Network installers need an empty carrier for shielded keystone jacks: a 24-port, 1U, 19 inch patch panel that they fill on site. They clip each finished jack in from behind, tie its cable down and plug patch cords in from the front. Every cable screen must reach the rack's earth through the panel, by a lead with a ring for M6. One jack must come out by hand without disturbing its neighbours.

Distributors print port numbers on the front, so it must be black, hard-wearing and free of fixings other than the rack screws. It works indoors, in dry equipment rooms.

The jack is fixed: nose 14.5 x 16 mm, body up to 17 mm wide, ending up to 45 mm behind the front. A rigid rib, 1.4 mm deep, lies below and a sprung latch above. They catch 8 to 9 mm behind the nose, in an opening 14.65 to 14.85 mm wide and 19.3 to 19.5 mm high.

We make rack and enclosure goods. We have laser and turret cutting, presses, brakes, welding, a paint line and assembly benches. Subcontractors do moulding, die casting, turning, plating and wire work.

| Need | Target or limit |
|---|---|
| Volume | 30,000 a year |
| Factory cost | 7 euros at most |
| Rack fit (IEC 60297) | 482.6 ± 0.4 mm wide, 43.65 mm high at most; M6 at 465.1 x 31.75 mm; under 450 mm wide between the posts |
| Ports | 24, in groups of six |
| Jack nose | flush with the front within 1 mm |
| Push on a seated jack | 50 N |
| Cable load, hung at mid-width | 50 N, no lasting set |
| Finger room behind a jack | 60 mm at least |
| Depth, all fitted | 185 mm at most |
| Any jack, and any metal in the front, to the lead's free end | 0.1 ohm at most |
| Mass | 0.9 kg at most |

---

**Two planes, 8.5 mm apart**

The jack sets the first problem. It catches 8 to 9 mm behind its nose, and the nose must be flush within 1 mm. If the jack clips straight into the front sheet, the nose stands out by 8 to 9 mm. So I need an opening at the front for the nose and a second edge behind it for the rib and latch.

A moulded carrier for each group of six would give both edges cheaply, but plastic cuts the earth path and each jack would then need a contact strip. A die-cast front with deep cells conducts, but it is a large casting to trim and paint, and I don't expect it to fit 7 euros. I choose two steel sheets: a black face plate, and behind it a plated jack frame with its front at 8.5 mm. A jack with 8 mm to its catches then sits 0.5 mm back, and one with 9 mm stands 0.5 mm proud.

The split also settles the earthing. The front must be painted, and the frame need not be. The latch presses on bare nickel, and one frame joins all 24 screens.

**Fitting 24 ports**

A 17 mm body gives a port pitch of 17.4 mm. Groups at 107.3 mm pitch leave a wider web between them. The face openings are pierced 14.95 x 16.75 mm. With 0.07 mm of powder a side they end at 14.81 x 16.61, around a nose of 14.5 x 16. The webs are 2.45 mm, just over one and a half thicknesses, which still punches well.

The frame windows are 14.75 x 19.4 mm and sit 1 mm higher than the ports. Their sill is then 0.4 mm below the coated port's sill, so a 1.4 mm rib bites by 1 mm. A higher window would bite more, but the nose has to swing in under the port's top edge. From window sill to port top there is 17.0 mm, and I estimate that a 9 mm nose needs nearly all of it. That must be tried with bought jacks before the dies are cut.

**Stiffness from folds**

Take a flat front sheet 1.5 mm thick. Across a port only 26.45 mm of its height is left, so I = 26.45 x 1.5³/12 = 7.4 mm⁴. A 50 N push at the middle of a 465 mm span would bow it by FL³/48EI, nearly 70 mm. Flanges folded back 12 mm along both edges raise I to about 930 mm⁴, and the bow falls to about 0.5 mm. The flanges are 442 mm long, so they pass between the posts. A notch at each end frees the flat ears from the bend.

All the sheet is 1.5 mm. At 2 mm the panel would weigh about 0.94 kg, over the limit. At 1 mm the bending stress in the ears would rise 2.25 times, and their roots are already my worst place.

**Holding the frame without marking the front**

Screws through the front are ruled out. Seven tapped M3 weld studs, 7 mm long, stand on the back of the face plate. They space the frame, carry it and bond the face plate to it. There is one at each corner and one under each of the three wide webs between groups. Capacitor-discharge welding leaves the front unmarked. The studs are capped during powder coating, so the frame is screwed onto bare metal.

Along the top edge, seven tabs on the frame enter slots in the face plate's top flange. They hold the frame between the corner studs and cost no extra parts. The frame clears each flange by 0.3 mm before coating, so it can be tilted in.

**Carrying the cables**

A jack ends 45 mm back and fingers need 60 mm, so whatever holds the cables must stay behind 105 mm. I put the cable bar from 114 to 153 mm. Side arms carry it.

Arms folded from the frame itself would save four rivets, but the frame's blank would grow from about 490 to 720 mm, and its die with it. At this cost I prefer separate arms, which share one blanking die and have a forming die for each hand. The frame's ends turn back as short laps outside the arms, with two rivets on each side.

With 50 N at mid-width each arm carries 25 N. The bar's centre is 108.5 mm from the middle of the rivets, which are 16.4 mm apart. Each rivet sees 25 x 108.5/16.4 = 165 N, plus 12.5 N direct. Over a 3.1 mm shank that is at most 24 MPa. The arm is 27.5 mm deep at the front and 17 mm at the tail. Where the tail begins, 49.5 mm ahead of the load, it sees 25 x 49.5/(1.5 x 17²/6) = 17 MPa.

The corner studs work harder. Each pair is 30.5 mm apart and takes 25 x 125/30.5, about 102 N a stud. The studs stand 6.5 mm inboard of the laps' mid-plane, because the washers have to clear the bend, and the frame bends over that distance.

A flat bar 39 x 1.5 mm on a 432 mm span would sag 37 mm under 50 N. Its rear edge is therefore folded down 15 mm. Through a tie window I is then about 1,030 mm⁴, the sag of the bar alone 0.4 mm and the stress about 60 MPa.

Each cable has its own T-shaped tongue. The 4.5 mm stem takes a 2.5 mm tie and the 8 mm head keeps it on. The tongues are at 16.2 mm pitch, so a cable shifts sideways by 3 mm at most. This leaves 11.3 mm of solid bar between windows.

**Making it at 30,000 a year**

Face and frame together need 1.44 million port openings a year. That is press work, so laser and turret are out. Face plate, frame and bar each run in a progressive die. All the frame windows are pierced at one station, so they share one datum. The face plate is galvanised DX51D, powder coated after welding. The other sheet parts are DC01 with 8 µm of nickel, which is cheaper than stainless and gives bare contact faces.

Cost also decides the small parts. One M3 x 6 screw and one toothed washer serve all twelve screwed joints. The bar has drawn and tapped collars with 2.8 mm of thread, so it needs no nuts. Studs, rivets, screws, washers and ring lugs are bought, and the 1.5 mm² earth lead is cut and crimped.

**Assembly**

1. Weld and cap the studs, then coat the face plate.
2. Tilt the frame by about 6 degrees, push its tabs up into the slots and swing it onto the studs. Line it up with gauge plugs in ports 1 and 24, then drive seven screws.
3. Hold the arms square in a jig and squeeze the four rivets.
4. Lower the bar between the arms and drive four screws. Their 3.4 mm holes take up the error of the closing joint.
5. Screw the earth lead to the bar's rear flange and check continuity.

**Check against the brief**

- Volume: the stamped sheet parts suit it. Bench time isn't shown: 360,000 screws and 120,000 rivets a year must be set against the benches' capacity.
- Cost: not costed. Steel, stamping, the shared arm blank and the common fasteners serve it. Before the dies are ordered I must price the whole panel, stronger front steel included, against the 7 euros.
- Rack fit: met. The panel is 482.7 mm wide and 43.34 high with its coat, and 442.1 between the posts. The slots are on the standard centres. The bare face plate is 43.2 mm high, which leaves 0.3 mm for errors in the bends and the coat. At 43.5 mm, 0.08 mm of powder a side would make it 43.66, over the limit.
- Ports: met, four groups of six.
- Black front free of fixings: met. Flat strips 10.2 mm high above and below the ports take the numbers. How well the powder coat wears and holds the print is to be tested.
- Dry equipment rooms: suited, with powder over zinc on the front and nickel on the other sheet parts.
- Flush nose: met on nominal sizes, within about 0.6 mm. Play in the catch is to be tested.
- 50 N push: to be tested. I expect the frame to move about 0.5 mm.
- 50 N on the cables: missed. I estimate 105 MPa in the frame and 1.9 mm of total sag, with slight local yielding at the roots of the ear notches, which is a lasting set. The face plate must be of a galvanised steel with a higher yield strength than DX51D, chosen from the stress at those roots and then tested; it will cost more and wear the die faster.
- Finger room: met, 69 mm as far as the bar. The arms' lips are 4.5 mm wide and end level with the sides of the two end jacks. At 8.5 mm they would reach in 4 mm behind those jacks, at the lower outer corner. The arm's 17 MPa doesn't count on them.
- One jack out by hand: to be tested with bought jacks. Each has its own window, and neighbouring bodies clear by 0.4 mm.
- Depth: met, 153 mm to the bar and about 165 with the lead.
- 0.1 ohm: to be tested. The lead itself is only 0.0172 x 0.385/1.5 = 0.004 ohm; the joints decide it.
- Mass: met, about 0.72 kg.

I accept two trade-offs. The lead is fixed to the bar, so the bar must stay on in service. The arms cover the two lower corner screws of the frame, so the frame doesn't come off once they are riveted. The lead's reach stays open. About 0.38 m long, with a ring for M6 and fixed near the left end, it reaches the left front post but not the right one. The buyer must say where the rack's earth point is; if that is out of reach, the lead must be longer.

To the buyer: the model that follows doesn't yet have the stronger front steel. That holds up its release, since the cable load is a limit you set.

design.py (build123d, millimetres) builds the pieces and their assembly, and ends with product, the parts list, where each made piece names the folder of its shop programs. Its other words: bodies: what moves as one, the first standing still; joins: how the copies of a body hold; cables: drawn only; order: each copy with the way it comes from, and how far; stands: false if it is held, hung or bolted down; mounted: what a wall, door or bench holds; carries: the load of its use; yearly: how many are made in a year; spec: the ratings, loads, sizes and flows of such a product; turn: leaves its place by turning; tools: tool points with their payload.

FILE: design.py
"""Blank shielded keystone patch panel: 24 ports, 19 inch, 1U, with a cable bar and an earth lead."""
from build123d import *


T = 1.5  # every made piece is of this sheet
BEND_R = 1  # inside radius of frame and arms
BEND_OUT = BEND_R + T
CORNER_R = 2
PUNCH_R = 0.75
SET_BACK = 1  # an edge stops this far short of a bend
M3, M3_CLEAR = 3, 3.4
HEAD_D, HEAD_H, SCREW_L = 5.6, 2.4, 6
WASHER_D, WASHER_T = 6, 0.4  # a toothed washer locks and bonds each screwed joint
COLLAR_H = 1.3  # drawn and tapped, for 2.8 of thread
RIVET_HOLE, RIVET_HEAD = 3.1, (5.25, 1.8)  # DIN 660, 3 x 8: what stands out fills the hole and forms the second head

# Face plate. Ears: EIA-310 / IEC 60297, 19 inch, 1U, for M6 screws
WIDTH, HEIGHT = 482.6, 43.2  # 43.34 high with its powder coat; 43.65 at most
RACK_X, RACK_Z = 465.1, 31.75
RACK_SLOT = (11.2, 7.4)
EAR_R = 3
FACE_R = 1.5
FACE_BEND_Y = HEIGHT / 2 - FACE_R - T
FLANGE_W, FLANGE_D = 442, 12  # the bottom flange is like the top one, without slots
RELIEF_W, RELIEF_D = 2, 3.8

# Ports: keystone, for a nose of 14.5 x 16; the face's openings allow for the powder coat
PORT = (14.95, 16.75)
PORT_R = 0.3
PORT_PITCH, GROUP_PITCH = 17.4, 107.3
PORTS, GROUPS = 6, 4

# Jack frame: the keystone's rib and latch catch on the lower and upper edge of its windows
FRAME_Y = 8.5  # keystone: 8 to 9 from the nose to the catches
FRAME_GAP = 0.3  # to each flange, for the coat and to swing the frame in
FRAME_H = HEIGHT - 2 * (T + FRAME_GAP)
WINDOW = (14.75, 19.4)
WINDOW_RISE = 1  # the sill lies 0.4 under the port's: the rib bites by 1, and the nose still swings in under the port's top
TABS, TAB_PITCH, TAB_W = 7, 66, 11  # along the top edge
TAB_SLOT, TAB_Y = (12, 2), FRAME_Y + T / 2
LAP_END, LAP_TIP = 36.5, (6.5, 23.5)  # the frame's ends turn back and lap the arms; heights of the tip's corners

# Tapped studs, welded to the back of the face plate, space the frame, carry it and earth the face plate
STUD_D, STUD_FOOT, STUD_THREAD = 5, (6.5, 0.8), 5  # ISO 13918 IT, M3
STUD_L = FRAME_Y - T
STUD_X, STUD_Y = 211.8, 15.25  # one at each corner, beside the arms, and one under each web between two groups

# Side arms; places along the depth count from the front face, heights from the panel's lower edge
DEPTH = 153
ARM_X = 217.5  # outer face
ARM_FRONT = 13.5  # clear of the frame's screws
ARM_TOP, ARM_FOOT, ARM_TAIL = 32, 4.5, 15
SLOPE_FROM, SLOPE_TO, SLOPE_R = 50, 84, 15
ARM_FLANGE = 4.5  # on both arms; a wider one would reach into the finger room behind the end jacks
RIVETS = [(18.5, 22), (31.5, 12)]  # through the frame's laps
FRAME_BEND_X = ARM_X - BEND_R

# Cable bar
BAR_W, BAR_TOP = 39, 27
BAR_Y = DEPTH - BAR_W / 2
BAR_X = ARM_X - T
BAR_END_H = 9.5
BAR_BACK_H, BAR_BACK_TIP = 15, 204  # rear flange, its ends cut back to clear the arms' flanges
BAR_R = 0.75  # a tight bend leaves room for the collars
BAR_OUT = BAR_R + T
BAR_BEND_X, BAR_BEND_Y = BAR_X - BAR_OUT, BAR_W / 2 - BAR_OUT
BAR_BACK_W = 2 * (BAR_BEND_X - SET_BACK)
BAR_END_W = BAR_W - BAR_OUT - SET_BACK
BAR_SCREW_PITCH, BAR_SCREW_DROP = 24, 6.1  # low enough for the collars to clear the bend
BAR_SCREW_Z = BAR_TOP - BAR_SCREW_DROP
BAR_SCREWS = [(BAR_Y + side * BAR_SCREW_PITCH / 2, BAR_SCREW_Z) for side in (-1, 1)]
TIE_WINDOW, TIE_ROOT = (96, 16), -4  # the tongues start TIE_ROOT from the bar's middle
TIE_PITCH, TIE_STEM, TIE_HEAD = 16.2, (4, 4.5), (8, 4)

# Earth lead, 1.5 mm2, with brass ring lugs sized as DIN 46234: hole, ring, centre to the barrel's end
EARTH_X = -172
EARTH_LUG = (3.2, 6, 11)  # screwed to the bar's rear flange
RACK_LUG = (6.5, 11, 16)  # the free end, for an M6 rack screw or earth stud
LUG_T, BARREL_D, BARREL_L = 0.8, 4, 5
LEAD_D, LEAD_Y = 3, 160
LEAD_BOWS = [(-100, 18), (-42, 24), (20, 17), (90, 19.5), (140, 23.5), (170, 25.5)]  # (x, z) behind the bar
RACK_LUG_AT, RACK_LUG_ROLL = (212, LEAD_Y, 22.5), 30

FROM_EDGE = (Align.CENTER, Align.MIN)
ON_FLOOR = (Align.CENTER, Align.CENTER, Align.MIN)


def row(count, pitch, centre=0):
    return [centre + (i - (count - 1) / 2) * pitch for i in range(count)]


GROUP_XS = row(GROUPS, GROUP_PITCH)
PORT_XS = [x for group in GROUP_XS for x in row(PORTS, PORT_PITCH, group)]
TAB_XS = row(TABS, TAB_PITCH)
STUDS = [(i * STUD_X, j * STUD_Y) for i in (-1, 1) for j in (-1, 1)] + [(x, -STUD_Y) for x in row(GROUPS - 1, GROUP_PITCH)]


def flange(width, height, radius, tip=None, holes=(), slots=(), collars=(), corner=CORNER_R):
    """A flange that folds up from y = 0 of a sheet on the XY plane. tip: from and to in x, if it tapers.
    Holes, slots and collars are (x, height)."""
    start = radius + T
    left, right = tip or (-width / 2, width / 2)
    outside = Plane(Pos(0, start) * Rot(90, 0, 0))
    with BuildPart() as part:
        with BuildSketch(Plane.XZ):
            Rectangle(width, T, align=FROM_EDGE)
        revolve(axis=Axis((0, 0, start), (1, 0, 0)), revolution_arc=90)
        with BuildSketch(outside) as leg:
            Polygon((-width / 2, start), (width / 2, start), (right, height), (left, height), align=None)
            fillet(leg.vertices().group_by(Axis.Y)[-1], corner)
            if holes:
                with Locations(holes):
                    Circle(RIVET_HOLE / 2, mode=Mode.SUBTRACT)
            if slots:
                with Locations(slots):
                    RectangleRounded(*TAB_SLOT, PORT_R, mode=Mode.SUBTRACT)
        extrude(amount=T)
        for at in collars:
            with Locations(outside * Pos(*at)):
                Cylinder((M3 + T) / 2, T + COLLAR_H, align=ON_FLOOR)
                Cylinder(M3 / 2, T + COLLAR_H, align=ON_FLOOR, mode=Mode.SUBTRACT)
    return part.part


def make_face_plate():
    """Black channel with two rack ears. The slots of its top flange take the jack frame's tabs."""
    top = Pos(0, FACE_BEND_Y) * flange(FLANGE_W, FLANGE_D, FACE_R, slots=[(x, TAB_Y) for x in TAB_XS], corner=EAR_R)
    bottom = Pos(0, -FACE_BEND_Y) * Rot(0, 0, 180) * flange(FLANGE_W, FLANGE_D, FACE_R, corner=EAR_R)
    with BuildPart() as face:
        with BuildSketch() as web:
            Rectangle(FLANGE_W, 2 * FACE_BEND_Y)
            Rectangle(FLANGE_W + 2 * RELIEF_W, HEIGHT - 2 * RELIEF_D)
            with GridLocations((WIDTH + FLANGE_W) / 2 + RELIEF_W, 0, 2, 1):
                Rectangle((WIDTH - FLANGE_W) / 2 - RELIEF_W, HEIGHT)
            fillet([v for v in web.vertices() if abs(v.X) > RACK_X / 2], EAR_R)
            fillet([v for v in web.vertices() if abs(v.X) < RACK_X / 2 and abs(abs(v.Y) - FACE_BEND_Y) > 0.1], PUNCH_R)
            with GridLocations(RACK_X, RACK_Z, 2, 2):
                SlotOverall(*RACK_SLOT, mode=Mode.SUBTRACT)
            with Locations([(x, 0) for x in PORT_XS]):
                RectangleRounded(*PORT, PORT_R, mode=Mode.SUBTRACT)
        extrude(amount=T)
        add([top, bottom])
    return face.part


def make_jack_frame():
    """Plated plate that holds and earths the jacks. It is hooked into the top flange, swung onto the studs
    and screwed down, while two gauge plugs line its windows up with the ports."""
    holes = [(z - HEIGHT / 2, y - FRAME_Y) for y, z in RIVETS]
    tip = [z - HEIGHT / 2 for z in LAP_TIP]
    lap = Pos(-FRAME_BEND_X, 0) * Rot(0, 0, 90) * flange(FRAME_H, LAP_END - FRAME_Y, BEND_R, tip, holes)
    laps = [lap, mirror(lap, Plane.YZ)]
    with BuildPart() as frame:
        with BuildSketch():
            Rectangle(2 * FRAME_BEND_X, FRAME_H)
            with Locations([(x, 0) for x in TAB_XS]):
                Rectangle(TAB_W, HEIGHT / 2, align=FROM_EDGE)
            with Locations([(x, WINDOW_RISE) for x in PORT_XS]):
                RectangleRounded(*WINDOW, PORT_R, mode=Mode.SUBTRACT)
            with Locations(STUDS):
                Circle(M3_CLEAR / 2, mode=Mode.SUBTRACT)
        extrude(amount=T)
        add(laps)
    return frame.part


def arm_outline(inset=0, over=20):
    """The arm's lower edge, moved inward by inset; the other three edges lie beyond the arm."""
    front, rear, top = ARM_FRONT - over, DEPTH + over, ARM_TOP + over
    with BuildSketch() as outline:
        Polygon((front, top), (front, ARM_FOOT), (SLOPE_FROM, ARM_FOOT), (SLOPE_TO, ARM_TAIL),
                (rear, ARM_TAIL), (rear, top), align=None)
        fillet(outline.vertices().filter_by_position(Axis.X, SLOPE_FROM, SLOPE_TO), SLOPE_R)
        if inset:
            offset(amount=-inset, kind=Kind.INTERSECTION)
    return outline.sketch


def arm_form(inset, height):
    """The room inside the arm's outer face (inset 0) or inner face (inset T)."""
    with BuildPart() as form:
        with BuildSketch(Plane.XY.offset(inset)):
            add(arm_outline(inset))
        extrude(amount=height - inset)
        fillet(form.edges().group_by(Axis.Z)[0], BEND_OUT - inset)
    return form.part


def make_left_arm():
    """Deep at the front, narrow at the tail, with a flange drawn inward along its whole lower edge."""
    shell = arm_form(0, ARM_FLANGE) - arm_form(T, ARM_FLANGE)
    with BuildPart() as arm:
        with BuildSketch() as trim:
            with Locations((ARM_FRONT, 0)):
                Rectangle(DEPTH - ARM_FRONT, ARM_TOP, align=Align.MIN)
            fillet(trim.vertices().group_by(Axis.Y)[-1], CORNER_R)
            with Locations(RIVETS):
                Circle(RIVET_HOLE / 2, mode=Mode.SUBTRACT)
            with Locations(BAR_SCREWS):
                Circle(M3_CLEAR / 2, mode=Mode.SUBTRACT)
        extrude(amount=ARM_FLANGE)
        add(shell, mode=Mode.INTERSECT)
    return arm.part


def make_right_arm():
    return mirror(make_left_arm(), Plane.XY)


def make_cable_bar():
    """Flat bar with a T-shaped tie tongue for each port; ends and rear edge are folded down."""
    with BuildSketch() as window:
        with Locations((0, TIE_ROOT)):
            Rectangle(*TIE_WINDOW, align=FROM_EDGE)
        with Locations([(x, TIE_ROOT) for x in row(PORTS, TIE_PITCH)]):
            Rectangle(*TIE_STEM, align=FROM_EDGE, mode=Mode.SUBTRACT)
            with Locations((0, TIE_STEM[1])):
                Rectangle(*TIE_HEAD, align=FROM_EDGE, mode=Mode.SUBTRACT)
        fillet(window.vertices(), PUNCH_R)
    back = flange(BAR_BACK_W, BAR_BACK_H, BAR_R, (-BAR_BACK_TIP, BAR_BACK_TIP), collars=[(-EARTH_X, BAR_SCREW_DROP)])
    middle = (BAR_END_W - BAR_W) / 2
    collars = [(y - BAR_Y - middle, BAR_SCREW_DROP) for y, z in BAR_SCREWS]
    end = Pos(-BAR_BEND_X, middle) * Rot(0, 0, 90) * flange(BAR_END_W, BAR_END_H, BAR_R, collars=collars)
    flanges = [Pos(0, BAR_BEND_Y) * back, end, mirror(end, Plane.YZ)]
    with BuildPart() as bar:
        with BuildSketch() as plate:
            with Locations((0, -BAR_W / 2)):
                Rectangle(2 * BAR_BEND_X, BAR_END_W, align=FROM_EDGE)
                Rectangle(BAR_BACK_W, BAR_W - BAR_OUT, align=FROM_EDGE)
            fillet([v for v in plate.vertices().group_by(Axis.Y)[1] if abs(v.X) < BAR_BEND_X - SET_BACK / 2], PUNCH_R)
            with Locations([(x, 0) for x in GROUP_XS]):
                add(window.sketch, mode=Mode.SUBTRACT)
        extrude(amount=T)
        add(flanges)
    return bar.part


def make_screw():
    """ISO 7045 M3 pan head with a cross recess."""
    with BuildPart() as screw:
        Cylinder(HEAD_D / 2, HEAD_H, align=ON_FLOOR)
        fillet(screw.edges().group_by(Axis.Z)[-1], 1.3)
        with BuildSketch(Plane.XY.offset(HEAD_H)):
            Rectangle(3, 0.7)
            Rectangle(0.7, 3)
        extrude(amount=-1.4, mode=Mode.SUBTRACT)
        with BuildSketch():
            Circle(M3 / 2)
        extrude(amount=-SCREW_L)
    return screw.part


def make_stud():
    """Weld stud with a blind thread, as welded."""
    with BuildPart() as stud:
        Cylinder(STUD_FOOT[0] / 2, STUD_FOOT[1], align=ON_FLOOR)
        Cylinder(STUD_D / 2, STUD_L, align=ON_FLOOR)
        with Locations((0, 0, STUD_L)):
            Hole(M3 / 2, STUD_THREAD)
    return stud.part


def make_rivet():
    """Solid round-head rivet, as set through two sheets: its shank has swelled to the hole."""
    rim, dome = RIVET_HEAD[0] / 2, RIVET_HEAD[1]
    with BuildPart() as rivet:
        with BuildSketch(Plane.XZ):
            with BuildLine():
                Polyline((0, dome), (0, -T), (RIVET_HOLE / 2, -T), (RIVET_HOLE / 2, 0), (rim, 0))
                TangentArc((0, dome), (rim, 0), tangent=(1, 0))
            make_face()
        revolve(axis=Axis.Z)
        mirror(about=Plane.XY.offset(-T))
    return rivet.part


def make_toothed_washer():
    with BuildPart() as washer:
        with BuildSketch():
            Circle(WASHER_D / 2)
            Circle(EARTH_LUG[0] / 2, mode=Mode.SUBTRACT)
            with PolarLocations(WASHER_D / 2, 9):
                Rectangle(1.4, 0.6, mode=Mode.SUBTRACT)
        extrude(amount=WASHER_T)
    return washer.part


def make_lug(hole, ring, length):
    """Ring lug with its crimp barrel toward +x."""
    with BuildPart() as lug:
        with BuildSketch():
            Circle(ring / 2)
            Rectangle(length - BARREL_L / 2, BARREL_D * 0.75, align=(Align.MIN, Align.CENTER))
            Circle(hole / 2, mode=Mode.SUBTRACT)
        extrude(amount=LUG_T)
        with BuildSketch(Plane.YZ.offset(length)):
            with Locations((0, BARREL_D / 2)):
                Circle(BARREL_D / 2)
        extrude(amount=-BARREL_L)
    return lug.part


def upright(y):
    return Plane((0, y, HEIGHT / 2), x_dir=(-1, 0, 0), z_dir=(0, 1, 0)).location


def from_side(side, x, y, z):
    return Pos(side * x, y, z) * Rot(0, side * 90, 0)


def on_earth_point(gap):
    return Pos(EARTH_X, DEPTH + gap, BAR_SCREW_Z) * Rot(-90, 0, 0)


RACK_LUG_PLACE = Pos(RACK_LUG_AT) * Rot(RACK_LUG_ROLL, 0, 180)

if __name__ == "__main__":
    stud, rivet, screw, washer = make_stud(), make_rivet(), make_screw(), make_toothed_washer()
    frame_seats = [upright(FRAME_Y + T) * Pos(*at) for at in STUDS]
    bar_seats = [from_side(side, ARM_X, *at) for side in (-1, 1) for at in BAR_SCREWS]
    assembly = Compound(children=[
        upright(0) * make_face_plate(),  # Face plate-1
        *[upright(T) * Pos(*at) * stud for at in STUDS],  # Weld stud
        upright(FRAME_Y) * make_jack_frame(),  # Jack frame-1
        Plane.YZ.offset(-ARM_X).location * make_left_arm(),  # Left arm-1
        Plane.YZ.offset(ARM_X).location * make_right_arm(),  # Right arm-1
        Pos(0, BAR_Y, BAR_TOP) * Rot(0, 180, 0) * make_cable_bar(),  # Cable bar-1
        *[from_side(side, ARM_X + T, *at) * rivet for side in (-1, 1) for at in RIVETS],  # Arm rivet
        *[seat * washer for seat in [*frame_seats, *bar_seats, on_earth_point(0)]],  # Toothed washer
        *[seat * Pos(0, 0, WASHER_T) * screw for seat in frame_seats],  # Frame screw
        *[seat * Pos(0, 0, WASHER_T) * screw for seat in bar_seats],  # Bar screw
        on_earth_point(WASHER_T) * make_lug(*EARTH_LUG),  # Earth lug-1
        on_earth_point(WASHER_T + LUG_T) * screw,  # Earth screw-1
        RACK_LUG_PLACE * make_lug(*RACK_LUG),  # Rack lug-1
    ])


def barrel_mouth(place, lug):
    return list((place * Pos(lug[2], 0, BARREL_D / 2)).position)


def copies(name, first, last):
    return [f"{name}-{n}" for n in range(first, last + 1)]


NICKEL = {"material": "steel DC01", "finish": "nickel"}
SCREW = {"bought": f"ISO7045 M3x{SCREW_L}", "finish": "nickel"}

product = {
    "name": "24-port blank shielded keystone patch panel, 19 inch, 1U",
    "yearly": 30000,
    "pieces": {
        "Face plate": {"folder": "face_plate", "material": "galvanised steel DX51D", "finish": "black paint"},
        "Jack frame": {"folder": "jack_frame", **NICKEL},
        "Left arm": {"folder": "left_arm", **NICKEL},
        "Right arm": {"folder": "right_arm", **NICKEL},
        "Cable bar": {"folder": "cable_bar", **NICKEL},
        "Weld stud": {"bought": "tapped weld stud ISO 13918 IT M3, 5 x 7", "material": "cold-heading steel C10C", "finish": "copper", "grams": 0.9,
                      "threads": [{"male": False, "d": M3, "pitch": 0.5, "from": [0, 0, STUD_L], "to": [0, 0, STUD_L - STUD_THREAD]}]},
        "Arm rivet": {"bought": "RIVET 3x3", "finish": "nickel"},  # named by diameter and grip, as set; it is bought as DIN 660 3 x 8
        "Frame screw": SCREW,
        "Bar screw": SCREW,
        "Earth screw": SCREW,
        "Toothed washer": {"bought": "toothed lock washer DIN 6797 A 3.2", "material": "spring steel", "finish": "zinc steel", "grams": 0.05},
        "Earth lug": {"bought": "brass crimp ring terminal M3, to 2.5 mm2", "material": "brass C260", "finish": "brass", "grams": 0.6},
        "Rack lug": {"bought": "brass crimp ring terminal M6, to 2.5 mm2", "material": "brass C260", "finish": "brass", "grams": 1.1},
    },
    "bodies": {"panel": []},
    # Capacitor-discharge welds, which leave the front unmarked; the studs are capped for coating, so the frame sits on bare metal
    "joins": [[stud, "Face plate-1", "weld"] for stud in copies("Weld stud", 1, len(STUDS))],
    "cables": [{"d": LEAD_D, "finish": "#c4d23c plastic", "through": [
        ["panel", barrel_mouth(on_earth_point(WASHER_T), EARTH_LUG), [1, 0, 0]],
        *[["panel", [x, LEAD_Y, z], [1, 0, 0]] for x, z in LEAD_BOWS],
        ["panel", barrel_mouth(RACK_LUG_PLACE, RACK_LUG), [1, 0, 0]]]}],
    "order": [
        {"group": "face", "steps": [{"put": ["Face plate-1"]}, {"put": copies("Weld stud", 1, 7), "from": [0, 1, 0], "travel": 20}]},
        {"put": ["@face"]},
        {"put": ["Jack frame-1"], "turn": {"at": [0, TAB_Y, HEIGHT - T / 2], "axis": [1, 0, 0], "angle": 6}, "path": [[0, 0.2, -2], [0, 30, 0]]},
        {"put": copies("Toothed washer", 1, 7), "from": [0, 1, 0], "travel": 40},
        {"put": copies("Frame screw", 1, 7), "from": [0, 1, 0], "travel": 40},
        {"put": ["Left arm-1", "Right arm-1"], "from": [0, 1, 0], "travel": 30},
        {"put": copies("Arm rivet", 1, 2), "from": [-1, 0, 0], "travel": 30},
        {"put": copies("Arm rivet", 3, 4), "from": [1, 0, 0], "travel": 30},
        {"put": ["Cable bar-1"], "from": [0, 0, 1], "travel": 30},
        {"put": copies("Toothed washer", 8, 9), "from": [-1, 0, 0], "travel": 30},
        {"put": copies("Bar screw", 1, 2), "from": [-1, 0, 0], "travel": 30},
        {"put": copies("Toothed washer", 10, 11), "from": [1, 0, 0], "travel": 30},
        {"put": copies("Bar screw", 3, 4), "from": [1, 0, 0], "travel": 30},
        {"put": ["Toothed washer-12"], "from": [0, 1, 0], "travel": 20},
        {"put": ["Earth lug-1", "Rack lug-1"], "from": [0, 1, 0], "travel": 20},
        {"put": ["Earth screw-1"], "from": [0, 1, 0], "travel": 20},
    ],
    "stands": False,
    "mounted": ["Face plate-1"],  # by four M6 rack screws, which are not drawn
    "carries": [{"on": ["Cable bar-1"], "newtons": 50}],
    "spec": {
        "size": [WIDTH, 165, HEIGHT], "grams": 700,  # 153 deep without the earth lead
        "mates": [["Face plate-1", "rack 19 1U"], ["Face plate-1", "keystone hole"], ["Jack frame-1", "keystone hole"]],
        "swap": {"pull": [0, -1, 0], "grip": "Face plate-1", "tools": True},  # the whole panel; a jack comes out to the rear by hand
        "loads": [{"on": "Jack frame-1", "newtons": 50, "way": [0, 1, 0]}],
    },
}
